**Background**

Households listen to long- and medium-wave stations in the living room, on a sideboard, for several hours a day. They need a mains tube radio that looks at home among the furniture and that a person without technical knowledge can tune. A regional radio works with its own cabinet shop will build 3,000 a year.

**Goals**

- Cover 200 to 580 m and 1,000 to 2,000 m, and separate stations 9 kHz apart.
- Show the station on a lit scale at least 120 mm long that can be read in a dim room.
- Cross the whole scale in five to eight turns of the tuning knob, with no more than 0.05 N m. The setting stays when the hand leaves it, and turning on past either end does no harm.
- Deliver at least 2 W of sound.
- Let a repairer take out the working parts with hand tools and play them on the bench behind the cabinet.

**Constraints**

- At most 600 mm wide, 450 mm high and 320 mm deep, over knobs and handles but without the mains lead.
- At most 15 kg, lifted by one person with a hand at each side.
- Mains of 230 V or 130 V, 50 Hz; at most 65 W.
- Heated, dry rooms. With the set closed, no finger may reach live metal, yet the heat must get out.
- Aerial and earth leads end in 4 mm plugs at 19 mm centres.
- The toolroom can make at most eight new moulds, casting dies and hardened blanking dies for this set.
- The works has few skilled wirers.

The designer's answer:

**One station at a time**

The hardest figure is 9 kHz. At 200 m the signal is 1,500 kHz, so a neighbour is only 0.6% away, and a straight receiver would need several sharp circuits that all track together. If I shift every station to 465 kHz, the same 9 kHz is 1.9%, and fixed transformers do the separating. So it is a superheterodyne with five valves: frequency changer, IF pentode, detector and triode, output pentode, rectifier. Only two circuits need tuning, the aerial and the oscillator.

From 200 to 580 m is a ratio of 2.9 in wavelength, or 8.4 in capacitance. Each section of the tuning capacitor has six rotor plates between seven stator plates, which makes 12 gaps of 0.35 mm. With about 1,373 mm² in mesh, the swing is 12 × 8.85 pF/m × 0.001373 m² / 0.00035 m = 417 pF. That leaves 417 / 7.4 = 56 pF for valve, coil and trimmer at the short end. The rotor plates are off centre, so that wavelength follows the marks on the scale.

Gaps of 0.35 mm need stiff, repeatable parts. Two 2 mm steel cheeks are held parallel by four turned pillars. The aluminium plates are crimped into slots and grooves that set their spacing. A phosphor-bronze wiper presses the rotor on a single ball with about 10 N, takes up the end float and earths the rotor. The whole unit stands on rubber grommets, because the loudspeaker shares the cabinet.

**Turning the knob and reading the scale**

A knob straight on the rotor would cross the band in half a turn. Gears would give the ratio, but they add backlash and still leave the pointer to be driven. One braided cord does both jobs. It wraps a spindle at 3 mm radius and a drum at 40 mm, so 180 degrees of rotor takes 40/3 × 0.5 = 6.7 turns. At 5 mm on the spindle it would be four turns, which is too few.

The drum also sets the pointer's stroke: π × 40 = 126 mm. I put the pointer behind a translucent amber scale, with the lamp behind it, so the scale itself closes the front and the listener reads a shadow. The filament is 40 mm behind the blade and 43 mm behind the scale, so the shadow travels 43/40 as far, 135 mm. A drum under about 36 mm radius would miss the 120 mm on medium wave, and one under about 38 mm on long wave, whose marks span less.

Long wave shares the capacitor. With 58 pF added across its coil, 1,000 to 2,000 m would span only 116 mm. So I put 1,000 m where medium wave has 210 m, and 2,000 m where it has 570. The circuit has 62 and 456 pF there; 69 pF more makes 131 and 525 pF, the ratio of four that twice the wavelength needs, and the aerial coil is 2.15 mH. The marks then span 126 mm, with about 4.5 mm to spare at each end.

Dots alone wouldn't tell the listener which station is tuned. Wavelengths in figures 4 mm high stand beside them, every 50 m on medium wave and every 200 m on long wave.

A spring in the drum keeps the cord taut. At 1.8 N/mm and 7 mm of stretch it pulls 12.6 N, shared by the two ends. A steel pin in the rotor shaft meets the capacitor's screen at both ends of travel, and then the cord slips on the spindle.

**Speaker beside scale**

The loudspeaker is 180 mm across. A 78 mm dial strip below it would make the window at least 258 mm high instead of 213 and take the cabinet to 449 mm, right at the limit, with width to spare. So the dial stands upright to the right of the speaker, behind the same phenolic bezel. Two mullions with brass bars divide the window. Four studs pass through bar, mullion and plywood baffle, and so clamp the bezel.

The speaker is an energised one. Its 1,500 ohm field coil also smooths the high tension: from about 330 V at 62 mA it drops 93 V and leaves about 240 V. A permanent-magnet speaker would need a separate choke.

**The cabinet**

I want 45 mm round corners. Built from boards and corner posts, that is eight glue joints to blend under the veneer. A plywood shell laminated round a form has one seam, in the underside, and the glued and screwed floor bridges it. The wall is 8 mm, so the outside radius is more than five times the wall. The front is 12 mm plywood, routed and rebated into the shell, with flush burr walnut and rosewood.

A walnut grip on each side takes about half of 13 kg, some 65 N. Its lobe stands 16 mm out, so the glue line sees at most 65 × 16 = 1,040 N mm on a 259 × 43 mm face, about 0.013 MPa. Two screws from inside back it up.

One plinth runner serves both sides, turned end for end, so its screw holes stand 75.5 mm either side of the middle of its length. If they were 5.5 mm off the middle, they would miss the screws on one side by 11 mm.

The back is 3 mm pressboard with 60 slots, each 70 × 6 mm, in three rows above the chassis deck: about 247 cm² of opening for 55 W.

**Eight tools and few wirers**

I spend the tools where shape or number demands them. There are three compression moulds, for the bezel and the two kinds of knob, and one die for the zinc drum. Three blanking dies make the brass bar, the stator plate and the rotor plate; the plates alone come to 78,000 a year. That is seven.

The rest needs no such tools. The 1.2 mm steel chassis is turret-punched, which asks for few hole sizes. Dial plate, pointer, wiper, cheeks and screen are cut by laser, so each is one thickness. Cloth and back come off steel-rule dies, which want generous webs. Most round parts are turned from bar, and the studs are headed from wire.

Wiring the small parts on tags would take two skilled joints for each of 37 resistors and capacitors. Instead, a copper-clad board under the deck carries them, and the valve sockets and coil cans solder straight into it. Its tracks, and the small parts with their holes, have still to be drawn. Hand wiring remains for the controls, the tuning capacitor, the lamp, the aerial sockets, the mains side, the speaker and the top caps.

Valves, coils, transformers, loudspeaker, volume control, band switch and back switch, sockets, fuse holder and fasteners are bought.

**Putting it together**

The cabinet is glued up, sanded and lacquered first. The baffle gets its T-nuts, cloth, speaker and dial, goes in from behind, and then takes the bezel, bars and studs. The capacitor is built and set on the bench. The chassis receives transformer, capacitor, controls, dial plate, cord and board, and is tested and aligned in the open. It slides in from the rear between two beech guides with 0.5 mm play a side, up to a stop that brings it over its four bolt holes. Lamp, knobs, speaker plug and back follow.

**Check against the brief**

- Wave ranges: the swing covers the ratio; to be tested at alignment.
- 9 kHz separation: to be tested.
- Scale: length met, 135 mm on medium wave and 126 mm on long wave against 120. Reading it in a dim room is to be tested.
- Knob turns: met, 6.7 where five to eight are asked.
- Knob torque: met by estimate, about 0.02 N m against 0.05. At a friction of 0.2 the cord's 12.6 N on the bearings of spindle, pulley and drum costs about 0.015 N m, as the cord pulls on the spindle in front of its bush; the rest is left for the wiper and for bending the cord. At the ends the cord slips at about 12 N × 3 mm = 0.036 N m, so turning on forces nothing; the cord's wear there is to be tested.
- Holding the setting: the wiper's friction should do it, as only the small weight of the rotor plates and pointer pulls against it; to be tested with the speaker loud.
- Sound: I estimate 2 to 3 W; to be tested.
- Bench repair: met once the back switch's cap is drawn. Seven back screws, three knobs, four bolts and one plug free the chassis, the cap holds its back switch in, and the speaker lead has about 400 mm where a chassis set down close behind the cabinet needs about 360.
- Size: met, 532 wide over the grips, 404 high and 286 deep from knob to back screws, within 600, 450 and 320.
- Mass: met, about 13 kg against 15: some 5.5 kg of wood and board, 4.3 kg of mains transformer and loudspeaker, and under 4 kg of all else.
- Mains: met by estimate, about 55 W against 65: 20 W of high tension, 22 W for heaters and lamp, and about 12 W lost in rectifier and transformer. The fuse holder selects 230 or 130 V.
- Fingers: the slots meet it, at 6 mm against a test finger of 12 mm. The mains cord's slot and the fuse and aerial windows are wider and face the earthed rear wall of the chassis; a jointed test finger must still be tried there.
- Heat: 247 cm² of slots for 55 W; to be tested in the closed set.
- Aerial plugs: met, 19 mm centres.
- Tools: met, seven of eight.
- Wirers: the board removes most joints; the hours are to be tested.

One other weak spot remains. The dial lamp can't be reached from outside: the back comes off and the holder pulls out with its bulb. I accept that to keep the lamp behind the scale, but not that someone changing a bulb could touch 330 V with the set still on. So a two-pole push switch in the chassis's rear wall cuts the mains as the back comes away. A beech block glued to the back presses its plunger 4 mm in. The switch closes at 2 mm, so the back may bow 2 mm before the set goes dead; whether it stays within that is to be tested.

The two smoothing capacitors each have their own 220 kohm, 1 W bleed resistor on the board, because the field coil that joins them leaves with the speaker plug. Warm valves empty the capacitors at once. With cold ones the fall from 330 to 60 V takes 1.7 × 220 kohm × 10 µF = 3.7 s for every 10 µF, so a notice on the back is to say to pull the mains plug first and wait half a minute. On the bench the repairer screws a cap, which the works supplies, over the switch's bush to hold the plunger in. The cap's end is to be 10 mm thick, so that the back can't close over one left on. Bleed resistors, notice and cap aren't in the model yet and must be added before release.

design.py (build123d, millimetres) builds the pieces and their assembly, and ends with product, the parts list, where each made piece names the folder of its shop programs. Its other words: bodies: what moves as one, the first standing still; joins: how the copies of a body hold; joints: a tree, each at 0 in the pose drawn; holds_by: the pair that keeps a setting, or hand, or load; stops: copies that meet at the end of a range; couples: gears, screws, belts and cables; springs: their two ends; cables: drawn only; order: each copy with the way it comes from, and how far; show: about six seconds of the product at work; in_place: wound, tied or threaded where it sits; yearly: how many are made in a year; spec: the ratings, loads, sizes and flows of such a product. Part 1 of 2:

FILE: design.py
"""Table valve radio for long and medium wave, in a walnut cabinet."""
from math import pi, sqrt

from build123d import *


# Cabinet; the face of the front is y = 0
WIDTH, HEIGHT, CORNER = 500, 380, 45
DEPTH, WALL, SEAM = 265, 8, 0.5
FRONT_T, LIP, BOARD_T, BACK_T, BLOCK_T = 12, 6, 9, 3, 18
PLINTH_W, PLINTH_H, PLINTH_LEAN, RELIEF_W, RELIEF_H = 416, 24, 7, 286, 4
RAIL_D, RUNNER_X, FLOOR_W = 36, 170, 408
MID_Z, FLOOR_Z = PLINTH_H + HEIGHT / 2, PLINTH_H + WALL + BOARD_T
INSIDE = (WIDTH - 2 * WALL - 0.2, HEIGHT - 2 * WALL - 0.2, CORNER - WALL - 0.1)
INLAY_Z, INLAY_W, INLAY_T, BURR_W = (250, 293), 18.5, 1, 294
GRIP_Z, GRIP_H, GRIP_NECK, GRIP_LOBE = 188, 43, 9, 16
SIDES = (-1, 1)
CORNERS = [(1, 1), (-1, 1), (-1, -1), (1, -1)]
PILOT, CLEAR, SINK, PLINTH_PILOT, GRIP_PILOT = 2.5, 3.8, 7.2, 19, 11  # holes for 3.5 wood screws
GRIP_SCREW_Y, GRIP_SCREW_Z = (50, 221), 199
RAIL_SCREW, RUNNER_SCREW_X, RUNNER_SCREW_Y = (160, 24), 185, (75, 226)  # even about the runner's middle, as one runner serves both sides
PLINTH_SCREWS = [(s * x, y) for s in SIDES for x, y in [RAIL_SCREW, *[(RUNNER_SCREW_X, y) for y in RUNNER_SCREW_Y]]]
BLOCK_SCREW, EDGE_BLOCK_L = 14, 50
EDGE_BLOCKS = [(i * (WIDTH / 2 - WALL - BLOCK_SCREW), k * (HEIGHT / 2 - WALL - BLOCK_SCREW)) for i, k in [(1, 0), (0, 1), (-1, 0)]]
BACK_SCREWS = [(i * (WIDTH / 2 - CORNER + BLOCK_SCREW), k * (HEIGHT / 2 - CORNER + BLOCK_SCREW)) for i, k in CORNERS] + EDGE_BLOCKS
VENT, VENT_PITCH, VENT_COUNT, VENT_ROWS = (70, 6), 20, 19, (-55, 35, 125)

# Grille and dial; heights in this block are from the middle of the window
WINDOW_Z = 220
BEZEL, RIM_W, RIM_H, WELL_DRAFT = (334, 220, 14), 7, 4, 7
WINDOW = (327, 213, 10.5)
BAR_X, BAR, SLOT, MULLION_W = 88, (16, 201, 1), (180, 6), 20
STUD_Z, STUD_D, STUD_H = 95, 12, 4.5
STUD_L, STUD_THREAD = 28, 16
NECK, NECK_L, NECK_HOLE = (4.4, 4.4, 0.8), 3, (4.7, 4.7, 0.6)  # a square neck keeps each stud from turning
STUDS = [(i * BAR_X, k * STUD_Z) for i, k in CORNERS]
BURR_H = {1: PLINTH_H + HEIGHT - WINDOW_Z - WINDOW[1] / 2, -1: WINDOW_Z - WINDOW[1] / 2 - PLINTH_H}  # leaves of burr veneer above and below the window
BAFFLE, CLOTH_T = (390, 256), 0.5
BAFFLE_Y = FRONT_T + CLOTH_T + BOARD_T
BAFFLE_SCREWS = [(i * 182, k * 115) for i, k in CORNERS]
SPEAKER_D, SPEAKER_HOLE, SPEAKER_RIM = 180, 150, 3
TEE_D, TEE_FLANGE, TEE_SEAT, TEE_DEEP = 5, 15, 16, 1  # M4 T-nuts, sunk under the cloth
SPEAKER_SCREWS = [(i * 60, k * 60) for i, k in CORNERS]
DIAL_X, DIAL, DIAL_T, DIAL_LAP = 134, (78, 214, 5), 2, 4
MW_X, LW_X, DOT_D, MARK_DEPTH, END_MARK = 117, 127, 1.5, 0.6, (5, 1)
MW_MARKS = (-67, -44, -26.5, -10, 5.5, 20, 36.5, 54.5)  # 200 to 550 m; a dot for each 10 m
MW_DOTS = [a + (b - a) * k / 5 for a, b in zip(MW_MARKS, MW_MARKS[1:]) for k in range(5)] + [MW_MARKS[-1] + 4.5 * k for k in range(4)]
LW_DOTS = (-62.4, -52.4, -43.1, -36.1, -29.3, -22.9, -16.7, -10.7, -5, 0.5, 5.9, 10.9, 15.9, 21, 26.6, 32.2, 37.9, 43.9, 49.8, 56.1, 63.5)  # 1,000 to 2,000 m; a dot for each 50 m
DOTS = [(MW_X - DIAL_X, z) for z in MW_DOTS] + [(LW_X - DIAL_X, z) for z in LW_DOTS]
END_MARKS = [(x - DIAL_X, z) for x in (MW_X - 1, LW_X + 2) for z in (-80, 70)]
BAND_MARK_X, BAND_MARKS = MW_X - 4 - DIAL_X, [(-56, 14), (-67.5, 4)]  # middle and length
FIGURE, FIGURE_T, FIGURE_PITCH = (1.8, 3.4), 0.6, 3.2  # width and height between the middles of the lines
FIGURE_PARTS = [(0, 1), (1, 0.5), (1, -0.5), (0, -1), (-1, -0.5), (-1, 0.5), (0, 0)]  # from the top clockwise, then the middle
FIGURES = {"0": "012345", "1": "12", "2": "01346", "3": "01236", "4": "1256", "5": "02356", "6": "023456", "8": "0123456"}
WAVELENGTHS = [(MW_X - 10, z, str(m)) for m, z in zip(range(200, 600, 50), MW_MARKS)] + [(LW_X + 9.5, z, str(m)) for m, z in zip(range(1000, 2001, 200), LW_DOTS[::4])]
FIGURE_LINES = [(i, x - DIAL_X + (n - (len(number) - 1) / 2) * FIGURE_PITCH + i * FIGURE[0] / 2, z + k * FIGURE[1] / 2)
                for x, z, number in WAVELENGTHS for n, digit in enumerate(number) for i, k in [FIGURE_PARTS[int(part)] for part in FIGURES[digit]]]

# Knobs
KNOB_X, KNOB_Z, KNOB_GAP = 105, 75, 2
KNOB_R, KNOB_H, KNOB_FACETS, KNOB_RINGS = 18, 16, 7, (12.5, 9)
SKIRT_R, BEAK_TIP, BEAK_TAIL, BEAK_W = 12, 23, 16, 11
VOLUME_ANGLE, BAND_ANGLE = 220, 15  # clockwise from upright
SHAFT, BORE, KNOB_BORE, KNOB_DEEP, GRUB_Z, GRUB_L = 5.95, 6, 6.1, 12, 6, 10
SHAFT_END, SHAFT_FLAT, SHAFT_HOLE, SHAFT_LEAD_IN = -12, 2, 10, 16
INSERT_D, INSERT_L, INSERT_SEAT, GRUB_WAY = 6, 6, 3.5, 4.3  # each grub screw runs in a moulded-in brass insert

# Chassis
CHASSIS_W, CHASSIS_D, CHASSIS_H, CHASSIS_Y, FOOT, STEEL, NOTCH = 380, 180, 65, 56, 18, 1.2, 3
DECK_Z, REAR_Y = FLOOR_Z + CHASSIS_H, CHASSIS_Y + CHASSIS_D
BOLTS = [(s * 150, y) for s in SIDES for y in (CHASSIS_Y - 10, REAR_Y + 10)]
BATTEN, BATTEN_SINK, GUIDE_PLAY = (200, 8, 9), 3, 0.5  # two guides and a stop bring the chassis over its bolt holes
BATTENS = [(s * (CHASSIS_W / 2 + GUIDE_PLAY + BATTEN[1] / 2), CHASSIS_Y + CHASSIS_D / 2, 90) for s in SIDES] + [(0, CHASSIS_Y - FOOT - BATTEN[1] / 2, 0)]
KEY_R, KEY_D = 10.5, 3  # the locating lug of each control
VALVES, SPEAKER_AT, OCTAL_R, SADDLE = [(x, 206) for x in (140, 90, 40, -15, -70)], (-45, 140), 17.45 / 2, 19
OCTALS, OCTAL_PINS = VALVES + [SPEAKER_AT], [(p.position.X, p.position.Y) for p in PolarLocations(OCTAL_R, 8, 22.5)]
SADDLE_SCREWS = [(x, y + s * SADDLE) for x, y in OCTALS for s in SIDES]
CANS, CAN_STUD, CAN_PINS = [(156 - 47 * k, 156) for k in range(4)], 16, [(5 * i, 5 * k) for i, k in CORNERS]
CAN_NUTS = [(x + s * CAN_STUD, y) for x, y in CANS for s in SIDES]
MAINS_AT, MAINS_STACK, MAINS_WINDOW = (-138, 98), (84, 70, 45), (56, 48)
MAINS_STUDS = [(i * 35, k * 28) for i, k in CORNERS]
REAR_Z, GLAND_X, FUSE_X, EARTH_X, SOCKET_X = 70, -150, -120, -86, (131, 150)  # 4 mm sockets at 19 centres
SWITCH_X, SWITCH_D, SWITCH_L, SWITCH_BUSH, SWITCH_OUT = -173, 20, 20, 12, 17  # cuts the mains when the back comes off
SWITCH_BLOCK = (20, 20, DEPTH - BACK_T - (REAR_Y - STEEL) - SWITCH_OUT)
FUSE_FLAT, FUSE_WINDOW, AERIAL_WINDOW = 5.2, 36, (46, 26, 6)
PANEL, PANEL_AT, PANEL_T, STANDOFF = (284, 114), (40, 173), 1.6, 10
PANEL_Z, PIN_D, PIN_HOLE, PIN_L, NUT_WAY = DECK_Z - STANDOFF, 1.1, 1.4, PANEL_T + 1.5, 10  # a nut driver reaches each can's nuts through the panel
STANDOFFS = [(x, 122) for x in (-95, 13, 175)] + [(x, 224) for x in (-95, -42, 13, 65, 115, 175)]
GROMMETS = {"gang": (133, 124), "lamp": (157, 124), "grid": (165, 212), "detector": (-20, 100)}
PADS = {name: [(x + 6 * (k - (n - 1) / 2), y) for k in range(n)] for name, (x, y), n in [
    *[(name, GROMMETS[name], n) for name, n in [("gang", 3), ("lamp", 2), ("grid", 1)]], ("volume", (-15, 122), 2), ("band", (100, 122), 3), ("aerial", (140, 226), 2)]}
PADS["power"] = [(-96, 162 + 8 * k) for k in range(7)]

# Tuning capacitor; "out" is the distance from its middle along the shaft
GANG_X, GANG_Y, GANG_H, GROMMET_RIM, SLEEVE_L = 120, 87, 42, 1.5, 3.8  # four grommets, squeezed to the sleeves' length, carry it
GANG_Z = DECK_Z + (SLEEVE_L - STEEL) / 2 + GANG_H
END_W, END_OUT, END_T, END_TOP, FOOT_OUT, MOUNT_X, MOUNT_OUT = 102, 21, 2, 12, 6, 38, 13
MOUNTS = [(GANG_X + i * MOUNT_X, GANG_Y + k * MOUNT_OUT) for i, k in CORNERS]
PLATE_T, PITCH, ROTOR_PLATES, STATOR_W, STATOR_H, STATOR_NOTCH = 0.5, 1.7, 6, 77, 36, 10
ROTOR_R, ROTOR_OFFSET = 28, (5, 6)  # off centre, so that the wavelength follows the dial's marks
STATOR_OUT = [16.7 - PITCH * k for k in range(ROTOR_PLATES + 1)]
ROTOR_OUT = [out - PITCH / 2 for out in STATOR_OUT[:-1]]
TIE_X, TIE_Z, TIE_D, TIE_ROOT, TIE_HOLE, TIE_L, TAP_L = 36, -19, 7, 5, 11, 18.5, 7.5
PILLARS = [(i * 45, TIE_Z + k * 12) for i, k in CORNERS]
INSULATOR, RIVET_X = (84, 12, 3), 18
HUB_D, SLOT_FLOOR, END_FLOAT, HUB_REAR, STOP_D, TURN = 12, 2, 0.2, 18.5, 3, 180  # the float is less than an air gap
STOP_HOLE = 2.98  # reamed to a press fit for the stop pin, ISO 2338 m6
BALL_D, CUP_D, PIVOT_D, PIVOT_L = 3, 3.2, 5, 8
BALL_OUT = HUB_REAR - CUP_D / 2 + BALL_D / sqrt(2)
PIVOT_OUT = BALL_OUT + 1
SCREEN_H, SCREEN_GROOVE, TRACK_D, TRACK = 37, END_T + 0.1, 8, (2.5, 4.5)  # the wiper presses on the rear flank of this groove
WIPER_W, WIPER_T, WIPER_BENDS, WIPER_RIVETS = 16, 0.6, (-28, -8), [(s * 4, -33) for s in SIDES]

# Dial drive; radii are those of the cord's middle
CORD_Y, CORD_D, DRUM_R, SPINDLE_R, PULLEY_R = 46, 1, 40, 3, 7
CORD_X = GANG_X + DRUM_R
PULLEY_AT = (CORD_X - PULLEY_R, 332)
DRUM_W, DRUM_WEB, DRUM_HUB_R, DRUM_GRUB, GROOVE_W, FLANGE, DRUM_STOCK = 8, 2, 9.5, 14, 4, 2, 0.4
DRUM_Y, DRUM_HUB = CORD_Y - DRUM_W / 2, 19
FLAT_OUT, FLAT_L = GANG_Y - DRUM_Y - DRUM_GRUB, 6  # the drum's screw bears on this flat of the rotor shaft
PEG_R, PEG_D, SPRING_L, SPRING_D, SPRING_WIRE = 13, 3.4, 24, 5.5, 0.7
BUSH_THREAD, BUSH_BODY, BUSH_AF, BUSH_SEAT, BUSH_RELIEF = 6.5, 9, 14, 1, 1.2
SPINDLE_END, WAIST_R = 69, 6  # the cord's turns slide back to the middle of the hollow waist
CLIP_GROOVE, CLIP_PLAY = (5, 0.75), 0.15  # DIN 6799 size 5
CLIP_Y = (CHASSIS_Y + STEEL - BUSH_THREAD - CLIP_PLAY - CLIP_GROOVE[1], CHASSIS_Y + STEEL + BUSH_BODY + CLIP_PLAY)
PLATE_Y, PLATE_X, PLATE_Z = 38, 96, (114, 347)
PLATE_SCREWS, POST_AT, POST_D = [(74, 92), (104, 62)], (130, 90), 7.1
ROD_X, ROD_Y, ROD_D, ROD_L = 170, 30, 4, 238
POINTER_T, BLADE_X, BLADE_Y, TAIL_Z, CURL_D = 0.4, 104, 17, 25, 0.8
LAMP_X, LAMP_Y, LAMP_HOLE, FILAMENT, LIGHT_WINDOW = 128, 57, 13, 13, (34, 88)
THROW = (LAMP_Y - FRONT_T - DIAL_T) / (LAMP_Y - BLADE_Y)  # the blade's shadow travels this much further: the 135 of the scale
POINTER_Z = WINDOW_Z + MW_MARKS[0] / THROW
WEB_X = CORD_X - (CURL_D + POINTER_T) / 2
STROKE = DRUM_R * pi * TURN / 180
KEYHOLE_DROP = 14
PULLEY_L, PULLEY_W, PIN_PLAY, PIN_HEAD, PIN_THREAD = 9.6, 6, 0.2, 2.5, 7.5
PIN_Y = PLATE_Y + STEEL


def facing(x, y, z, side=1):
    """A place whose y is up and whose z points to the listener, or with side -1 to the rear."""
    return Location(Plane((x, y, z), (side, 0, 0), (0, -side, 0)))


def hanging(x, y, z):
    return Location((x, y, z), (180, 0, 0))


def in_gang(side, out, x=0, z=0):
    """A place in the front (-1) or rear (1) section of the capacitor, whose z points to its middle."""
    return facing(GANG_X + x, GANG_Y + side * out, GANG_Z + z, side)


def bent(plane, points, t, width, inside=1):
    """A strip whose middle runs through the points, bent at an inside radius of so many thicknesses."""
    with BuildPart() as strip:
        with BuildSketch(plane):
            with BuildLine():
                FilletPolyline(*points, radius=(inside + 0.5) * t)
            trace(line_width=t)
        extrude(amount=width / 2, both=True)
    return strip.part


def turned(*steps, bore=0):
    """A round piece from steps of (diameter, from z, to z)."""
    with BuildPart() as piece:
        for d, low, high in steps:
            with Locations((0, 0, (low + high) / 2)):
                Cylinder(d / 2, high - low)
                if bore:
                    Hole(bore / 2)
    return piece.part


# Cabinet
def make_shell():
    with BuildPart() as shell:
        with BuildSketch(Plane.XZ.offset(-LIP)):
            RectangleRounded(WIDTH, HEIGHT, CORNER)
            offset(amount=-WALL, mode=Mode.SUBTRACT)
            Rectangle(SEAM, HEIGHT, align=(Align.CENTER, Align.MAX), mode=Mode.SUBTRACT)
        extrude(amount=LIP - DEPTH)
        with Locations(Plane.XY.offset(WALL - HEIGHT / 2)):
            with Locations(PLINTH_SCREWS):
                Hole(CLEAR / 2, WALL)
            with Locations(BOLTS):
                Hole(2.5, WALL)
        with Locations([Location((s * (WIDTH / 2 - WALL), y, GRIP_SCREW_Z - MID_Z), (0, -90 * s, 0)) for s in SIDES for y in GRIP_SCREW_Y]):
            CounterSinkHole(CLEAR / 2, SINK / 2, WALL, 90)
    return shell.part


def make_front():
    with BuildPart() as front:
        with BuildSketch():
            RectangleRounded(WIDTH, HEIGHT, CORNER)
        extrude(amount=-LIP)
        with BuildSketch():
            RectangleRounded(*INSIDE)
        extrude(amount=-FRONT_T)
        with BuildSketch():
            with Locations((0, WINDOW_Z - MID_Z)):
                RectangleRounded(*WINDOW)
        extrude(amount=-FRONT_T, mode=Mode.SUBTRACT)
        with Locations([hanging(k * KNOB_X, KNOB_Z - MID_Z, -FRONT_T) for k in (-1, 0, 1)]):
            CounterSinkHole(SHAFT_HOLE / 2, SHAFT_LEAD_IN / 2, counter_sink_angle=90)
        for s, high in BURR_H.items():
            with Locations((0, s * (HEIGHT - high) / 2)):
                Box(BURR_W + 0.1, high, 2 * INLAY_T, mode=Mode.SUBTRACT)
        with Locations([(0, z - MID_Z) for z in INLAY_Z]):
            Box(WIDTH, INLAY_W + 0.1, 2 * INLAY_T, mode=Mode.SUBTRACT)
        with Locations([hanging(x, z + WINDOW_Z - MID_Z, -FRONT_T) for x, z in BAFFLE_SCREWS]):
            Hole(PILOT / 2, FRONT_T - 3)
    return front.part


def make_inlay():
    with BuildPart() as inlay:
        Box((WIDTH - WINDOW[0]) / 2, INLAY_W, INLAY_T)
    return inlay.part


def make_burr(side):
    with BuildPart() as leaf:
        Box(BURR_W, BURR_H[side], INLAY_T)
        if side < 0:
            with Locations((0, KNOB_Z - PLINTH_H - BURR_H[side] / 2)), GridLocations(KNOB_X, 0, 3, 1):
                Hole(SHAFT_HOLE / 2)
    return leaf.part


def make_batten():  # the mitred end leads the chassis in
    length, wide, high = BATTEN
    with BuildPart() as batten:
        with BuildSketch():
            Polygon((-length / 2, -wide / 2), (length / 2, -wide / 2), (length / 2 - wide, wide / 2), (-length / 2, wide / 2), align=None)
        extrude(amount=high / 2, both=True)
    return batten.part


def make_floor():
    with BuildPart() as floor:
        with BuildSketch(), Locations((0, FRONT_T)):
            Rectangle(FLOOR_W, DEPTH - BACK_T - FRONT_T, align=(Align.CENTER, Align.MIN))
        extrude(amount=-BOARD_T)
        with Locations(PLINTH_SCREWS):
            CounterSinkHole(CLEAR / 2, SINK / 2, counter_sink_angle=90)
        with Locations(BOLTS):
            Hole(2.5)
        with BuildSketch(), Locations([Location((x, y, 0), angle) for x, y, angle in BATTENS]):
            SlotCenterToCenter(BATTEN[0], BATTEN[1] + 0.2)
        extrude(amount=-BATTEN_SINK, mode=Mode.SUBTRACT)
    return floor.part


def plinth_section(inner):
    """The plinth's right end as seen from the front, from x = inner outward."""
    toe, top = (PLINTH_W / 2, 0), (PLINTH_W / 2 - PLINTH_LEAN, PLINTH_H)
    with BuildSketch() as section:
        with BuildLine():
            Polyline(top, (inner, PLINTH_H), (inner, 0), toe)
            RadiusArc(top, toe, 36)
        make_face()
    return section.sketch


def make_plinth_rail():
    with BuildPart() as rail:
        with BuildSketch():
            add(plinth_section(0))
            mirror(about=Plane.YZ)
            with Locations((0, RELIEF_H - 15)):
                SlotOverall(RELIEF_W + 10, 30, mode=Mode.SUBTRACT)
        extrude(amount=-RAIL_D)
        with Locations([Location((s * RAIL_SCREW[0], PLINTH_H, -RAIL_SCREW[1]), (-90, 0, 0)) for s in SIDES]):
            Hole(PILOT / 2, PLINTH_PILOT)
    return rail.part


def make_plinth_runner():
    with BuildPart() as runner:
        extrude(plinth_section(RUNNER_X), (DEPTH - RAIL_D) / 2, both=True)
        with Locations([Location((RUNNER_SCREW_X, PLINTH_H, y - (DEPTH + RAIL_D) / 2), (-90, 0, 0)) for y in RUNNER_SCREW_Y]):
            Hole(PILOT / 2, PLINTH_PILOT)
    return runner.part


def make_grip():
    with BuildPart() as grip:
        with BuildSketch() as section:
            with BuildLine():
                Polyline((GRIP_NECK, 22), (GRIP_NECK, GRIP_H), (0, GRIP_H), (0, 0), (GRIP_LOBE - 11, 0))
                ThreePointArc((GRIP_LOBE - 11, 0), (GRIP_LOBE, 11), (GRIP_NECK, 22))
            make_face()
            fillet([v for v in section.vertices() if abs(v.X - GRIP_NECK) < 0.01], 5)
        extrude(amount=(DEPTH - LIP) / 2, both=True)
        with Locations([Location((0, GRIP_SCREW_Z - GRIP_Z, y - (DEPTH + LIP) / 2), (0, -90, 0)) for y in GRIP_SCREW_Y]):
            Hole(PILOT / 2, GRIP_PILOT)
    return grip.part


def make_corner_block():
    with BuildPart() as block:
        Cylinder(CORNER - WALL, BLOCK_T, 90, align=(Align.MIN, Align.MIN, Align.MIN))
        with Locations((BLOCK_SCREW, BLOCK_SCREW)):
            Hole(PILOT / 2)
    return block.part


def make_edge_block():
    with BuildPart() as block:
        Box(EDGE_BLOCK_L, 2 * BLOCK_SCREW, BLOCK_T)
        Hole(PILOT / 2)
    return block.part


def make_switch_block():
    """Holds the back switch's plunger in while the back is on."""
    with BuildPart() as block:
        Box(*SWITCH_BLOCK, align=(Align.CENTER, Align.CENTER, Align.MIN))
    return block.part


def make_back():
    with BuildPart() as back:
        with BuildSketch():
            RectangleRounded(WIDTH - 2 * WALL - 1, HEIGHT - 2 * WALL - 1, CORNER - WALL - 0.5)
            with Locations([(0, z) for z in VENT_ROWS]), GridLocations(VENT_PITCH, 0, VENT_COUNT, 1):
                SlotOverall(*VENT, rotation=90, mode=Mode.SUBTRACT)
            with Locations((GLAND_X, REAR_Z - MID_Z - 25)):
                SlotCenterToCenter(50, 8, rotation=90, mode=Mode.SUBTRACT)
            with Locations((sum(SOCKET_X) / 2, REAR_Z - MID_Z)):
                RectangleRounded(*AERIAL_WINDOW, mode=Mode.SUBTRACT)
            with Locations((FUSE_X, REAR_Z - MID_Z)):
                Circle(FUSE_WINDOW / 2, mode=Mode.SUBTRACT)
            with Locations(BACK_SCREWS):
                Circle(2, mode=Mode.SUBTRACT)
        extrude(amount=BACK_T)
    return back.part

# Grille and dial
def make_baffle():
    with BuildPart() as baffle:
        with BuildSketch():
            RectangleRounded(*BAFFLE, 5)
            Circle(SPEAKER_HOLE / 2, mode=Mode.SUBTRACT)
            with Locations((DIAL_X, 0)):
                RectangleRounded(DIAL[0] - 2 * DIAL_LAP, DIAL[1] - 2 * DIAL_LAP, DIAL[2], mode=Mode.SUBTRACT)
        extrude(amount=-BOARD_T)
        with BuildSketch(), Locations((DIAL_X, 0)):
            RectangleRounded(DIAL[0] + 0.6, DIAL[1] + 0.6, DIAL[2])
        extrude(amount=CLOTH_T - DIAL_T, mode=Mode.SUBTRACT)
        with Locations(STUDS):
            Hole(2.25)
        with Locations(SPEAKER_SCREWS):
            CounterBoreHole(TEE_D / 2, TEE_SEAT / 2, TEE_DEEP)
        with Locations([hanging(x, z, -BOARD_T) for x, z in BAFFLE_SCREWS]):
            CounterSinkHole(CLEAR / 2, SINK / 2, counter_sink_angle=90)
    return baffle.part


def make_cloth():
    with BuildPart() as cloth:
        with BuildSketch():
            RectangleRounded(*BAFFLE, 5)
            with Locations((DIAL_X, 0)):
                RectangleRounded(DIAL[0] + 0.6, DIAL[1] + 0.6, DIAL[2], mode=Mode.SUBTRACT)
            with Locations(STUDS + BAFFLE_SCREWS):
                Circle(2.25, mode=Mode.SUBTRACT)
        extrude(amount=-CLOTH_T)
    return cloth.part


def make_dial():
    with BuildPart() as dial:
        with BuildSketch():
            RectangleRounded(*DIAL)
        extrude(amount=-DIAL_T)
        with BuildSketch():
            with Locations(DOTS):
                Circle(DOT_D / 2)
            with Locations(END_MARKS):
                SlotOverall(*END_MARK)
            for z, length in BAND_MARKS:
                with Locations((BAND_MARK_X, z)):
                    SlotOverall(length, END_MARK[1], rotation=90)
            with Locations([(x, z) for i, x, z in FIGURE_LINES if i == 0]):
                Rectangle(FIGURE[0] + FIGURE_T, FIGURE_T)
            with Locations([(x, z) for i, x, z in FIGURE_LINES if i != 0]):
                Rectangle(FIGURE_T, FIGURE[1] / 2 + FIGURE_T)
        extrude(amount=-MARK_DEPTH, mode=Mode.SUBTRACT)
    return dial.part

def make_bezel():
    with BuildPart() as bezel:
        with BuildSketch():
            RectangleRounded(*BEZEL)
        extrude(amount=RIM_H, taper=3)
        with BuildSketch():
            RectangleRounded(WINDOW[0] - 1, WINDOW[1] - 1, WINDOW[2])
        extrude(amount=-FRONT_T, taper=1)
        with BuildSketch(Plane.XY.offset(RIM_H)):
            RectangleRounded(BEZEL[0] - 2 * RIM_W, BEZEL[1] - 2 * RIM_W, BEZEL[2] - RIM_W + 1)
        extrude(amount=-RIM_H - FRONT_T, taper=WELL_DRAFT, mode=Mode.SUBTRACT)
        fillet(bezel.edges().group_by(Axis.Z)[-1], 2.5)
        with BuildSketch(Plane.XY.offset(-FRONT_T)), GridLocations(2 * BAR_X, 0, 2, 1):
            Rectangle(MULLION_W, BEZEL[1] - 2 * RIM_W + 2)
        extrude(amount=FRONT_T - BAR[2], taper=2)
        with BuildSketch(Plane.XY.offset(-FRONT_T)), GridLocations(2 * BAR_X, 0, 2, 1):  # cored
            SlotOverall(SLOT[0] - 2, MULLION_W - 8, rotation=90)
        extrude(amount=FRONT_T - BAR[2] - 4, taper=2, mode=Mode.SUBTRACT)
        with BuildSketch(), Locations(STUDS):
            RectangleRounded(*NECK_HOLE)
        extrude(amount=-FRONT_T, mode=Mode.SUBTRACT)
    return bezel.part


def make_bar():
    with BuildPart() as bar:
        with BuildSketch():
            RectangleRounded(*BAR[:2], 0.5)
            SlotOverall(*SLOT, rotation=90, mode=Mode.SUBTRACT)
            with GridLocations(0, 2 * STUD_Z, 1, 2):
                RectangleRounded(*NECK_HOLE, mode=Mode.SUBTRACT)
        extrude(amount=-BAR[2])
    return bar.part


def make_stud():
    with BuildPart() as stud:
        with BuildSketch(Plane.XZ):
            with BuildLine():
                Polyline((0, STUD_H), (0, -STUD_L), (2, -STUD_L), (2, 0), (STUD_D / 2, 0), (STUD_D / 2, 0.5))  # M4
                TangentArc((0, STUD_H), (STUD_D / 2, 0.5), tangent=(1, 0))
            make_face()
        revolve()
        with BuildSketch():
            RectangleRounded(*NECK)
        extrude(amount=-NECK_L)
    return stud.part


# Knobs; the grub screw enters from -y
INSERT = facing(0, -INSERT_SEAT, GRUB_Z)


def make_tuning_knob(machined=True):
    with BuildPart() as knob:
        with BuildSketch() as outline:
            RegularPolygon(KNOB_R, KNOB_FACETS, rotation=90)
            fillet(outline.vertices(), 3)
        extrude(amount=KNOB_H, taper=2)
        fillet(knob.edges().group_by(Axis.Z)[-1], 1.5)
        with BuildSketch(Plane.XY.offset(KNOB_H)):
            for r in KNOB_RINGS:
                Circle(r)
                Circle(r - 1.2, mode=Mode.SUBTRACT)
        extrude(amount=-0.4, mode=Mode.SUBTRACT)
        with BuildSketch():  # cored
            Circle(KNOB_RINGS[0])
            Circle(7, mode=Mode.SUBTRACT)
            Rectangle(INSERT_D + 4, 2 * KNOB_R, mode=Mode.SUBTRACT)
        extrude(amount=KNOB_DEEP, taper=2, mode=Mode.SUBTRACT)
        add(shaft_holes(machined), mode=Mode.SUBTRACT)
    return knob.part


def make_pointer_knob(machined=True):
    with BuildPart() as knob:
        with BuildSketch():
            Polygon((-BEAK_W / 2 + 0.5, -BEAK_TAIL), (BEAK_W / 2 - 0.5, -BEAK_TAIL), (BEAK_W / 2, 2), (1.2, BEAK_TIP), (-1.2, BEAK_TIP), (-BEAK_W / 2, 2), align=None)
        extrude(amount=KNOB_H, taper=2)
        with BuildSketch(Plane.YZ):
            with BuildLine():
                Polyline((BEAK_TIP, 6), (BEAK_TIP, KNOB_H), (0, KNOB_H))
                TangentArc((0, KNOB_H), (BEAK_TIP, 6), tangent=(1, 0))
            make_face()
        extrude(amount=BEAK_W, both=True, mode=Mode.SUBTRACT)
        fillet(knob.edges().filter_by(lambda e: e.center().Y < 1 - BEAK_TAIL and e.center().Z > 1), 2)
        with BuildSketch(Plane.XZ):
            with BuildLine():
                Polyline((0, 10), (0, 0), (SKIRT_R, 0), (SKIRT_R - 0.2, 4.5))
                TangentArc((0, 10), (SKIRT_R - 0.2, 4.5), tangent=(1, 0))
            make_face()
        revolve()
        add(shaft_holes(machined), mode=Mode.SUBTRACT)
    return knob.part


def shaft_holes(machined):
    """A knob's cored hole, or its bore for a 6 mm shaft, with the room of the insert and the way to its screw."""
    cored = KNOB_DEEP - 1.5
    with BuildPart() as holes:
        Cone(2.8, 2.6, cored, align=(Align.CENTER, Align.CENTER, Align.MIN))
        with BuildSketch(Plane.XZ):  # the insert ends in this groove, clear of the bore
            Trapezoid(GRUB_WAY + 0.2, cored, 89, align=(Align.CENTER, Align.MIN))
        extrude(amount=INSERT_SEAT)
        add(INSERT * turned((INSERT_D, 0, INSERT_L), (GRUB_WAY, INSERT_L, KNOB_R)))
        if machined:
            add(turned((KNOB_BORE, 0, KNOB_DEEP)))
    return holes.part


def make_knob_insert():
    return turned((INSERT_D, 0, INSERT_L), bore=4)  # M4


# Chassis and dial drive
DECK_HOLES = {30: OCTALS, 20: CANS, 10: [*GROMMETS.values(), *MOUNTS], 4.2: STANDOFFS, 3.4: CAN_NUTS + SADDLE_SCREWS,
              4.5: [(MAINS_AT[0] + x, MAINS_AT[1] + y) for x, y in MAINS_STUDS]}
REAR_HOLES = {12.2: (GLAND_X, SWITCH_X), 8.2: SOCKET_X, 4.5: (EARTH_X,)}


def make_chassis():
    top, foot, end = -STEEL / 2, STEEL / 2 - CHASSIS_H, (CHASSIS_W - STEEL) / 2
    front, rear = CHASSIS_Y + STEEL / 2, REAR_Y - STEEL / 2
    with BuildPart() as chassis:
        add(bent(Plane.YZ, [(CHASSIS_Y - FOOT, foot), (front, foot), (front, top), (rear, top), (rear, foot), (REAR_Y + FOOT, foot)], STEEL, CHASSIS_W - 2 * NOTCH))
        add(bent(Plane.XZ.offset(-(front + rear) / 2), [(-end, 1 - CHASSIS_H), (-end, top), (end, top), (end, 1 - CHASSIS_H)], STEEL, CHASSIS_D - 2 * NOTCH))
        for d, places in DECK_HOLES.items():
            with Locations(places):
                Hole(d / 2, STEEL)
        with Locations(MAINS_AT):
            Box(*MAINS_WINDOW, 2 * STEEL, mode=Mode.SUBTRACT)
        with Locations([(x, y, STEEL - CHASSIS_H) for x, y in BOLTS]):
            Hole(2.7, STEEL)
        with Locations([facing(k * KNOB_X, CHASSIS_Y, KNOB_Z - DECK_Z) for k in (-1, 0, 1)]):
            Hole(5.1, STEEL)
        with Locations([facing(s * KNOB_X, CHASSIS_Y, KNOB_Z - KEY_R - DECK_Z) for s in SIDES]):
            Hole(KEY_D / 2 + 0.2, STEEL)
        with BuildSketch(Plane(facing(FUSE_X, REAR_Y, REAR_Z - DECK_Z, -1))):  # the flat keeps the fuse holder from turning
            Circle(6.1)
            split(bisect_by=Plane.YZ.offset(FUSE_FLAT + 0.1), keep=Keep.BOTTOM)
        extrude(amount=-STEEL, mode=Mode.SUBTRACT)
        with Locations(facing(POST_AT[0], CHASSIS_Y, POST_AT[1] - DECK_Z)):
            Hole(POST_D / 2, STEEL)
        for d, places in REAR_HOLES.items():
            with Locations([facing(x, REAR_Y, REAR_Z - DECK_Z, -1) for x in places]):
                Hole(d / 2, STEEL)
        with Locations([Location((CHASSIS_W / 2, y, z - DECK_Z), (0, 90, 0)) for y, z in PLATE_SCREWS]):
            Hole(2.25, STEEL)
    return chassis.part


def make_dial_plate():
    face, edge, side, (low, high) = STEEL / 2, ROD_Y - 6 - PLATE_Y, CHASSIS_W / 2, PLATE_Z
    (near, _), (far, bottom) = [(y - PLATE_Y, z) for y, z in PLATE_SCREWS]
    slot = POINTER_Z + TAIL_Z - KEYHOLE_DROP
    root, seat = WINDOW_Z + LIGHT_WINDOW[1] / 2 - 4, LAMP_Y + FILAMENT - PLATE_Y - face
    with BuildPart() as plate:
        add(bent(Plane.YZ.offset(ROD_X), [(edge, low), (face, low), (face, high), (edge, high)], STEEL, 24))
        add(bent(Plane.XY.offset((low + high) / 2), [(PLATE_X, face), (side + face, face), (side + face, 20)], STEEL, high - low - 12))
        with BuildSketch(Plane.YZ.offset(side)) as leg:
            Polygon((near - 12, bottom - 12), (far + 12, bottom - 12), (far + 12, low), (20, high - 6), (12, high - 6), (12, low + 6), (near - 12, low - 6), align=None)
            fillet(leg.vertices().sort_by(Axis.Y)[:2], 4)
            with Locations([(y - PLATE_Y, z) for y, z in PLATE_SCREWS]):
                Circle(2.25, mode=Mode.SUBTRACT)
        extrude(amount=STEEL)
        with BuildSketch(Plane.XZ), Locations(POST_AT):  # the foot that takes the cord's pull
            with Locations((0, -10)):
                RectangleRounded(20, low - POST_AT[1] + 24, 4, align=(Align.CENTER, Align.MIN))
            Circle(2.5, mode=Mode.SUBTRACT)
        extrude(amount=-STEEL)
        with BuildSketch(Plane.XZ):
            with Locations((WEB_X, slot)):
                Circle(4)
                Rectangle(STEEL, KEYHOLE_DROP + STROKE + 6, align=(Align.CENTER, Align.MIN))
            with Locations(PULLEY_AT):
                Circle(2.1)
            with Locations((LAMP_X, WINDOW_Z)):
                RectangleRounded(*LIGHT_WINDOW, 2)
        extrude(amount=-STEEL, mode=Mode.SUBTRACT)
        add(bent(Plane.YZ.offset(LAMP_X), [(face, root + 10), (face, root), (seat, root), (seat, WINDOW_Z - 11)], STEEL, LIGHT_WINDOW[0] - 8))
        with Locations(facing(LAMP_X, seat - face, WINDOW_Z)):
            Hole(LAMP_HOLE / 2, STEEL)
        with Locations((ROD_X, ROD_Y - PLATE_Y, (low + high) / 2)):
            Hole(ROD_D / 2 + 0.15)
    return plate.part


def make_pointer():
    web, blade, cord, t = WEB_X - ROD_X, BLADE_Y - ROD_Y, CORD_Y - ROD_Y, POINTER_T
    with BuildPart() as pointer:
        add(bent(Plane.XZ, [(5, -6), (web, -6), (web, TAIL_Z + 7), (5, TAIL_Z + 7)], t, 10))
        add(bent(Plane.XY, [(web, 0), (web, blade), (BLADE_X - ROD_X, blade)], t, 2))
        with BuildSketch(Plane.XY.offset(TAIL_Z)):  # the curl pinches the cord
            with BuildLine():
                Line((web, 0), (web, cord))
                JernArc((web, cord), (0, 1), (CURL_D + t) / 2, -240)
            trace(line_width=t)
        extrude(amount=3, both=True)
        Hole(ROD_D / 2 + 0.15)
    return pointer.part


def make_guide_rod():
    return turned((ROD_D, -ROD_L / 2, ROD_L / 2))


def make_pulley():
    rim, root = 2 * (PULLEY_R + FLANGE), 2 * PULLEY_R - CORD_D
    return turned((rim, -PULLEY_W / 2, -1), (root, -1, 1), (rim, 1, PULLEY_W / 2), (10, PULLEY_W / 2, PULLEY_L - PULLEY_W / 2), bore=BORE)


def make_pulley_pin():
    with BuildPart() as pin:
        add(turned((SHAFT, -PULLEY_L - 2 * PIN_PLAY, 0), (3, 0, 1.1), (4, 1.1, PIN_THREAD)))  # M4
        with BuildSketch(Plane.XY.offset(-PULLEY_L - 2 * PIN_PLAY)):
            RegularPolygon(4, 6, major_radius=False)
        extrude(amount=-PIN_HEAD)
    return pin.part


def make_spindle():
    with BuildPart() as spindle:
        add(turned((SHAFT, SHAFT_END, SPINDLE_END)))
        with Locations((0, 0, CORD_Y)):
            Torus(SPINDLE_R - CORD_D / 2 + WAIST_R, WAIST_R, mode=Mode.SUBTRACT)
        for y in CLIP_Y:
            add(turned((BORE, y, y + CLIP_GROOVE[1]), bore=CLIP_GROOVE[0]), mode=Mode.SUBTRACT)
    return spindle.part


def make_spindle_bush():
    with BuildPart() as bush:
        with BuildSketch():
            RegularPolygon(BUSH_AF / 2, 6, major_radius=False)
        extrude(amount=-BUSH_BODY)
        add(turned((10, 0, BUSH_SEAT), (9, BUSH_SEAT, BUSH_SEAT + BUSH_RELIEF), (10, BUSH_SEAT + BUSH_RELIEF, BUSH_THREAD)))  # a seat that centres it, and M10 x 0.75
        Hole(BORE / 2)
    return bush.part


def make_drum(machined=True):
    with BuildPart() as drum:
        with BuildSketch():
            Circle(DRUM_R + FLANGE + (0 if machined else DRUM_STOCK))
        extrude(amount=DRUM_W, taper=0 if machined else 1)
        with BuildSketch(Plane.XY.offset(DRUM_W)):
            Circle(DRUM_R - 2)
        extrude(amount=DRUM_WEB - DRUM_W, taper=2, mode=Mode.SUBTRACT)
        with BuildSketch():
            Circle(DRUM_HUB_R)
        extrude(amount=DRUM_HUB, taper=1.5)
        with BuildSketch(), Locations((0, PEG_R)):
            Circle(PEG_D / 2)
        extrude(amount=DRUM_W + 1, taper=1.5)
        fillet(drum.edges().filter_by_position(Axis.Z, DRUM_WEB - 0.1, DRUM_WEB + 0.1), 0.8)
        with BuildSketch(Plane.XY.offset(DRUM_W)), Locations((0, DRUM_R)):  # the cord's ends come in here
            Rectangle(4, 10)
        extrude(amount=DRUM_WEB + 1 - DRUM_W, taper=3, mode=Mode.SUBTRACT)
        Cone(2.1, 2.6, DRUM_HUB, align=(Align.CENTER, Align.CENTER, Align.MIN), mode=Mode.SUBTRACT)
        if machined:
            add(turned((2 * (DRUM_R + FLANGE), (DRUM_W - GROOVE_W) / 2, (DRUM_W + GROOVE_W) / 2), bore=2 * DRUM_R - CORD_D), mode=Mode.SUBTRACT)
            Hole(BORE / 2)
            with Locations(facing(0, 10, DRUM_GRUB, -1)):
                Hole(2, 10)
    return drum.part


def make_cord_spring():
    return turned((SPRING_D, 0, SPRING_L), bore=SPRING_D - 2 * SPRING_WIRE)


def make_cord():
    wheels = [((0, KNOB_Z), SPINDLE_R), ((GANG_X, GANG_Z), DRUM_R), (PULLEY_AT, PULLEY_R)]
    with BuildPart() as cord:
        with BuildLine() as run:
            spans = []
            for (a, r), (b, s) in zip(wheels, wheels[1:] + wheels):
                way = Vector(b) - Vector(a)
                out = way.normalized() * (r - s) / way.length + way.normalized().cross(Vector(0, 0, 1)) * (1 - ((r - s) / way.length) ** 2) ** 0.5
                spans.append(Line(Vector(a) + out * r, Vector(b) + out * s))
            for a, b in zip(spans, spans[1:] + spans):
                TangentArc(a @ 1, b @ 0, tangent=a % 1)
        with BuildSketch(spans[0] ^ 0):
            Circle(CORD_D / 2)
        sweep(path=run.wire())
        for (at, r), z in [(wheels[0], -0.8), (wheels[0], 0.8), (wheels[1], 0.8)]:  # the further turns are rings
            with BuildSketch(Plane.XY.offset(z)), Locations(at):
                Circle(r + 0.45)
                Circle(r - 0.35, mode=Mode.SUBTRACT)
            extrude(amount=0.45, both=True)
    return cord.part


def make_wiring_panel():
    pins = [(x + u, y + v) for places, pattern in [(OCTALS, OCTAL_PINS), (CANS, CAN_PINS)] for x, y in places for u, v in pattern]
    with BuildPart() as panel:
        with BuildSketch():
            Rectangle(*PANEL)
            for d, places in [(3.2, STANDOFFS), (NUT_WAY, CAN_NUTS), (PIN_HOLE, pins)]:
                with Locations([(x - PANEL_AT[0], y - PANEL_AT[1]) for x, y in places]):
                    Circle(d / 2, mode=Mode.SUBTRACT)
        extrude(amount=PANEL_T)
    return panel.part


# Tuning capacitor: two sections of 12 gaps of 0.35, 417 pF each
END_HOLES = {3.1: PILLARS + [(s * RIVET_X, TIE_Z) for s in SIDES], TIE_HOLE: [(s * TIE_X, TIE_Z) for s in SIDES]}


def make_gang_end(bore):
    """A flat cheek with a foot: the front one is reamed for the shaft, the rear one tapped M5 for the pivot screw."""
    face, base = -END_T / 2, END_T / 2 - GANG_H
    with BuildPart() as end:
        add(bent(Plane.YZ, [(END_TOP, face), (base, face), (base, END_OUT - FOOT_OUT)], END_T, END_W))
        fillet(end.edges().filter_by(Axis.Z).group_by(Axis.Y)[-1], 8)
        for d, places in {bore: [(0, 0)], **END_HOLES}.items():
            with Locations(places):
                Hole(d / 2, END_T)
        with Locations([Location((s * MOUNT_X, -GANG_H, END_OUT - MOUNT_OUT), (90, 0, 0)) for s in SIDES]):
            Hole(2, END_T)  # M4
    return end.part


def make_gang_pillar():
    """Four hold the cheeks parallel, with the screen in their grooves; both ends M3."""
    with BuildPart() as pillar:
        add(turned((TIE_D, -END_OUT, END_OUT)))
        add(turned((TIE_D, -SCREEN_GROOVE / 2, SCREEN_GROOVE / 2), bore=TIE_ROOT), mode=Mode.SUBTRACT)
        with Locations(Pos(0, 0, END_OUT), hanging(0, 0, -END_OUT)):
            Hole(1.5, TAP_L)
            Hole(1.25, TAP_L + 1.5)
    return pillar.part


def rod_notches(places):
    """Notches for grooved rods, open to the nearer side."""
    with BuildSketch() as notches:
        with Locations([(x + 5 * x / abs(x), z) for x, z in places]):
            SlotCenterToCenter(10, TIE_ROOT)
    return notches.sketch


def make_gang_screen():
    """Stands between the sections; the stop pin meets its top edge at both ends of travel."""
    with BuildPart() as screen:
        with BuildSketch():
            with Locations((0, -STOP_D / 2)):
                RectangleRounded(END_W - 6, SCREEN_H - STOP_D / 2, 2, align=(Align.CENTER, Align.MAX))
            Circle(HUB_D / 2 + 1, mode=Mode.SUBTRACT)
            offset(rod_notches(PILLARS), 0.05, mode=Mode.SUBTRACT)
            with Locations(WIPER_RIVETS):
                Circle(1.05, mode=Mode.SUBTRACT)
        extrude(amount=END_T)
    return screen.part

def make_wiper():
    """A forked leaf: it earths the rotor, presses it on the pivot ball with 10 N and so holds the setting."""
    root, tip = WIPER_T / 2, TRACK[1] - END_T / 2 - WIPER_T / 2
    with BuildPart() as wiper:
        add(bent(Plane.YZ, [(-SCREEN_H, root), (WIPER_BENDS[0], root), (WIPER_BENDS[1], tip), (3, tip)], WIPER_T, WIPER_W, inside=2))
        with BuildSketch():
            with Locations((0, 5)):
                SlotCenterToCenter(10, TRACK_D + 0.6, rotation=90)
            with Locations(WIPER_RIVETS):
                Circle(1.05)
        extrude(amount=TRACK[1], mode=Mode.SUBTRACT)
    return wiper.part


def make_insulator():
    with BuildPart() as insulator:
        with BuildSketch():
            RectangleRounded(*INSULATOR[:2], 2)
            with Locations([(s * x, 0) for s in SIDES for x in (RIVET_X, TIE_X)]):
                Circle(1.55, mode=Mode.SUBTRACT)
        extrude(amount=INSULATOR[2])
    return insulator.part


def make_stator_plate():
    with BuildPart() as plate:
        with BuildSketch() as outline:
            with Locations((0, -1)):
                Rectangle(STATOR_W, STATOR_H - 1, align=(Align.CENTER, Align.MAX))
            Circle(STATOR_NOTCH, mode=Mode.SUBTRACT)
            add(rod_notches([(s * TIE_X, TIE_Z) for s in SIDES]), mode=Mode.SUBTRACT)
            fillet(outline.vertices().filter_by(lambda v: abs(v.X) > TIE_X + 1 or v.Y > -2), 0.5)
        extrude(amount=PLATE_T)
    return plate.part


def make_stator_rod():
    """Its grooves space the plates, and the lands are crimped on them; z = 0 bears on the insulator."""
    with BuildPart() as rod:
        add(turned((TIE_D, 0, TIE_L)))
        with Locations([(0, 0, END_OUT + END_T - out) for out in STATOR_OUT]):
            add(turned((TIE_D, 0, PLATE_T), bore=TIE_ROOT), mode=Mode.SUBTRACT)
        with Locations(hanging(0, 0, 0)):
            Hole(1.5, TAP_L)  # M3
            Hole(1.25, TAP_L + 1.5)
    return rod.part


def make_rotor_plate():
    with BuildPart() as plate:
        with BuildSketch() as outline:
            with Locations(ROTOR_OFFSET):
                Circle(ROTOR_R)
            split(bisect_by=Plane.ZX)
            with BuildSketch(mode=Mode.SUBTRACT):  # seats on the slot's floor
                Circle(HUB_D / 2)
                split(bisect_by=Plane.ZX.offset(SLOT_FLOOR), keep=Keep.BOTTOM)
            fillet(outline.vertices().filter_by(lambda v: abs(v.Y) < 0.01), 0.5)
        extrude(amount=PLATE_T)
    return plate.part


ROTOR_SLOTS = [side * (out - PLATE_T / 2) for side in SIDES for out in ROTOR_OUT]


def make_rotor_shaft():
    """The flat floors of its slots line the plates up, and the lands are crimped on them."""
    with BuildPart() as shaft:
        add(turned((HUB_D, -HUB_REAR, END_OUT - END_FLOAT), (SHAFT, END_OUT - END_FLOAT, GANG_Y - DRUM_Y)))
        add(turned((HUB_D, -TRACK[1], -TRACK[0]), bore=TRACK_D), mode=Mode.SUBTRACT)
        with Locations([(0, SLOT_FLOOR + HUB_D / 2, z) for z in ROTOR_SLOTS]):
            Box(HUB_D, HUB_D, PLATE_T, mode=Mode.SUBTRACT)
        with Locations((0, SHAFT_FLAT + SHAFT / 2, FLAT_OUT)):
            Box(SHAFT, SHAFT, FLAT_L, mode=Mode.SUBTRACT)
        with Locations((0, 0, CUP_D / 4 - HUB_REAR)):
            Cone(CUP_D / 2, 0, CUP_D / 2, mode=Mode.SUBTRACT)
        with Locations(Plane.YZ):
            Hole(STOP_HOLE / 2)
    return shaft.part


# Bought parts
NUTS = {3: (5.5, 2.4), 4: (7, 3.2), 5: (8, 2.5), 8: (13, 4), 10: (16, 5), 12: (18, 6)}
PAN_HEADS = {3: (5.6, 2.4), 3.5: (6.6, 2.9), 4: (8, 3.1)}

MAINS_TAGS = [(18 - 6 * k, 20) for k in range(7)] + [(-8 * k, -20) for k in range(3)]
SPEAKER_TAGS, SPEAKER_L = [(x, 60) for x in (-15, -5, 5, 15)], 92  # field, high tension, anode, and the frame's earth
VOLUME_TAGS = [(-6, 8), (0, 10), (6, 8), (-9, -4), (-4, -9), (9, -4), (4, -9)]
SWITCH_TAGS = [(-5, 4), (5, 4), (-5, -4), (5, -4)]  # two in, two out
BAND_TAGS, FUSE_TAGS, LAMP_TAGS = [(-8, 5), (0, 9), (8, 5)], [(0, 3.5), (-3, -2), (3, -2)], [(-4, 0), (4, 0)]
CONTROL_L, FUSE_L, LAMP_L, SOCKET_L, TAG_L, VALVE_H, SOCKET_H = 24, 36, 18, 16, 4, 100, 14
PLUG_AT, LUG_T, LUG_L, CAN_H, CAP_H, TEE_L = (-90, 340, 18), 0.4, 10, 80, 22, 7
SADDLE_Z, SADDLE_T = STANDOFF - STEEL - SOCKET_H, 2.5


def make_nut(d, high=None):
    flats, high = NUTS[d][0], high or NUTS[d][1]
    with BuildPart() as nut:
        with BuildSketch():
            RegularPolygon(flats / 2, 6, major_radius=False)
            Circle(d / 2, mode=Mode.SUBTRACT)
        extrude(amount=high)
    return nut.part


def make_screw(d, length):
    across, high = PAN_HEADS[d]
    with BuildPart() as screw:
        add(turned((d, -length, 0), (across, 0, high)))
        fillet(screw.edges().sort_by(Axis.Z)[-1], high / 2)
    return screw.part


def make_sunk_screw(d, length):
    with BuildPart() as screw:
        Cone(d / 2, d, d / 2, align=(Align.CENTER, Align.CENTER, Align.MAX))
        add(turned((d, -length, 0)))
    return screw.part


def make_rivet(d, grip):
    head, high = 0.88 * d, 0.6 * d
    with BuildPart() as rivet:
        with BuildSketch(Plane.XZ):
            with BuildLine():
                Polyline((head, 0), (d / 2, 0), (d / 2, -grip), (head, -grip))
                TangentArc((0, -grip - high), (head, -grip), tangent=(1, 0))
                TangentArc((0, high), (head, 0), tangent=(1, 0))
                Line((0, -grip - high), (0, high))
            make_face()
        revolve()
    return rivet.part


def make_pivot_screw():
    with BuildPart() as screw:
        add(turned((PIVOT_D, -PIVOT_L, 0)))
        Cone(0, 1.25, 0.75, align=(Align.CENTER, Align.CENTER, Align.MAX), mode=Mode.SUBTRACT)
    return screw.part


def make_circlip():
    with BuildPart() as clip:
        add(turned((11, 0, 0.7), bore=CLIP_GROOVE[0]))
        Box(6, 4.1, 2, align=(Align.MIN, Align.CENTER, Align.CENTER), mode=Mode.SUBTRACT)
    return clip.part


def make_lug(d):
    with BuildPart() as lug:
        with BuildSketch():
            Circle(d)
            Rectangle(d, LUG_L, align=(Align.CENTER, Align.MIN))
            Circle(d / 2 + 0.1, mode=Mode.SUBTRACT)
        extrude(amount=LUG_T)
    return lug.part


def tagged(body, tags, z, length=TAG_L, d=PIN_D):
    """A unit with solder tags that reach down from z."""
    with BuildPart() as unit:
        add(body)
        with Locations([(*at, z - length / 2) for at in tags]):
            Cylinder(d / 2, length)
    return unit.part


def make_control(d, tags):
    with BuildPart() as control:
        add(turned((d, -CONTROL_L, 0), (10, 0, 8), bore=BORE))
        with Locations((0, -KEY_R)):
            Cylinder(KEY_D / 2, 2 * STEEL)
    return tagged(control.part, tags, -CONTROL_L)


def make_control_shaft():
    end = CHASSIS_Y + STEEL - SHAFT_END
    with BuildPart() as shaft:
        add(turned((SHAFT, -10, end)))
        with Locations((0, -SHAFT_FLAT, end)):
            Box(SHAFT, SHAFT, 2 * KNOB_DEEP, align=(Align.CENTER, Align.MAX, Align.CENTER), mode=Mode.SUBTRACT)
    return shaft.part


def make_back_switch():  # drawn with its plunger held in
    return tagged(turned((SWITCH_D, -SWITCH_L, 0), (12, 0, SWITCH_BUSH), (6, SWITCH_BUSH, SWITCH_OUT)), SWITCH_TAGS, -SWITCH_L)


def make_fuse_holder():
    with BuildPart() as holder:
        add(turned((18, 0, 12), (12, -10, 0), (2 * FUSE_FLAT, -FUSE_L, -10)))
        with Locations((FUSE_FLAT, 0)):
            Box(2, 12, 10, align=(Align.MIN, Align.CENTER, Align.MAX), mode=Mode.SUBTRACT)
    return tagged(holder.part, FUSE_TAGS, -FUSE_L)


def make_valve(d, cap):
    """A shouldered bulb on an octal base: eight pins of 2.36 on a 17.45 circle."""
    top = VALVE_H - 8 if cap else VALVE_H + 3
    with BuildPart() as valve:
        with BuildSketch(Plane.XZ):
            with BuildLine():
                FilletPolyline((15, 22), (d / 2 + 1, 58), (13, top - 16), (13, top), (0, top), radius=8)
                Polyline((0, top), (0, -13), (3.9, -13), (3.9, 0), (16, 0), (16, 22), (15, 22))
            make_face()
        revolve()
        if cap:
            add(turned((6.35, top, VALVE_H)))
    return tagged(valve.part, OCTAL_PINS, 0, 11, 2.36)


def make_speaker_plug():
    return tagged(turned((7.8, -13, 0), (32, 0, CAP_H)), OCTAL_PINS, 0, 11, 2.36)


def make_valve_socket():
    with BuildPart() as socket:
        add(turned((28, -SOCKET_H, 0), bore=8))
        with BuildSketch(Plane.XY.offset(SADDLE_Z)):  # the saddle, under the deck
            SlotCenterToCenter(2 * SADDLE, 9, rotation=90)
            Circle(10, mode=Mode.SUBTRACT)
            with GridLocations(0, 2 * SADDLE, 1, 2):
                Circle(1.5, mode=Mode.SUBTRACT)
        extrude(amount=-SADDLE_T)
        with Locations(OCTAL_PINS):
            Hole(1.18, 12)
    return tagged(socket.part, OCTAL_PINS, -SOCKET_H, PIN_L)


def make_can():
    with BuildPart() as can:
        add(turned((40, 0, CAN_H)))
        fillet(can.edges().sort_by(Axis.Z)[-1], 4)
        with Locations([(s * CAN_STUD, 0, -3) for s in SIDES]):
            Cylinder(1.5, 6)
    return tagged(can.part, CAN_PINS, 0, STANDOFF + PIN_L)


def make_mains_transformer():
    with BuildPart() as transformer:
        with Locations((0, 0, MAINS_STACK[2] / 2)):
            Box(MAINS_WINDOW[0] - 2, MAINS_WINDOW[1] - 2, MAINS_STACK[2] + 2 * STANDOFF)
            fillet(transformer.edges().group_by(Axis.Z)[-1], 8)
            Box(*MAINS_STACK)
        with Locations([(x, y, -4) for x, y in MAINS_STUDS]):
            Cylinder(2, 8)
    return tagged(transformer.part, MAINS_TAGS, -STANDOFF)


def make_speaker():
    with BuildPart() as speaker:
        with BuildSketch(Plane.XZ):
            Polygon((SPEAKER_D / 2, 0), (SPEAKER_HOLE / 2, 0), (14, -38), (0, -38), (0, -SPEAKER_L), (38, -SPEAKER_L), (38, -46), (78, -SPEAKER_RIM), (SPEAKER_D / 2, -SPEAKER_RIM), align=None)
        revolve()
        with Locations((0, 57, 20 - SPEAKER_L)):  # output transformer
            Box(50, 44, 40)
        with Locations(SPEAKER_SCREWS):
            Hole(2.25)
    return tagged(speaker.part, SPEAKER_TAGS, -SPEAKER_L)


def make_lamp_holder():
    with BuildPart() as holder:
        add(turned((16, -LAMP_L, 0), (LAMP_HOLE, 0, 8)))
        add(turned((9.5, -4, 8)), mode=Mode.SUBTRACT)  # E10
    return tagged(holder.part, LAMP_TAGS, -LAMP_L)


def make_lamp():
    with BuildPart() as lamp:
        add(turned((9.5, -4, 11)))
        with Locations((0, 0, FILAMENT)):
            Sphere(5.5)
    return lamp.part


def make_plug():
    return tagged(turned((36, 0, 18), (24, 18, 40)), [(s * 9.5, 0) for s in SIDES], 0, 19, 4.8)


def wire(colour, *points, d=1.5):
    ways = [(Vector(b) - Vector(a)).normalized() for a, b in zip([points[0], *points], [*points[1:], points[-1]])]
    return {"d": d, "finish": f"{colour} rubber", "through": [["frame", list(p), list(way)] for p, way in zip(points, ways)]}
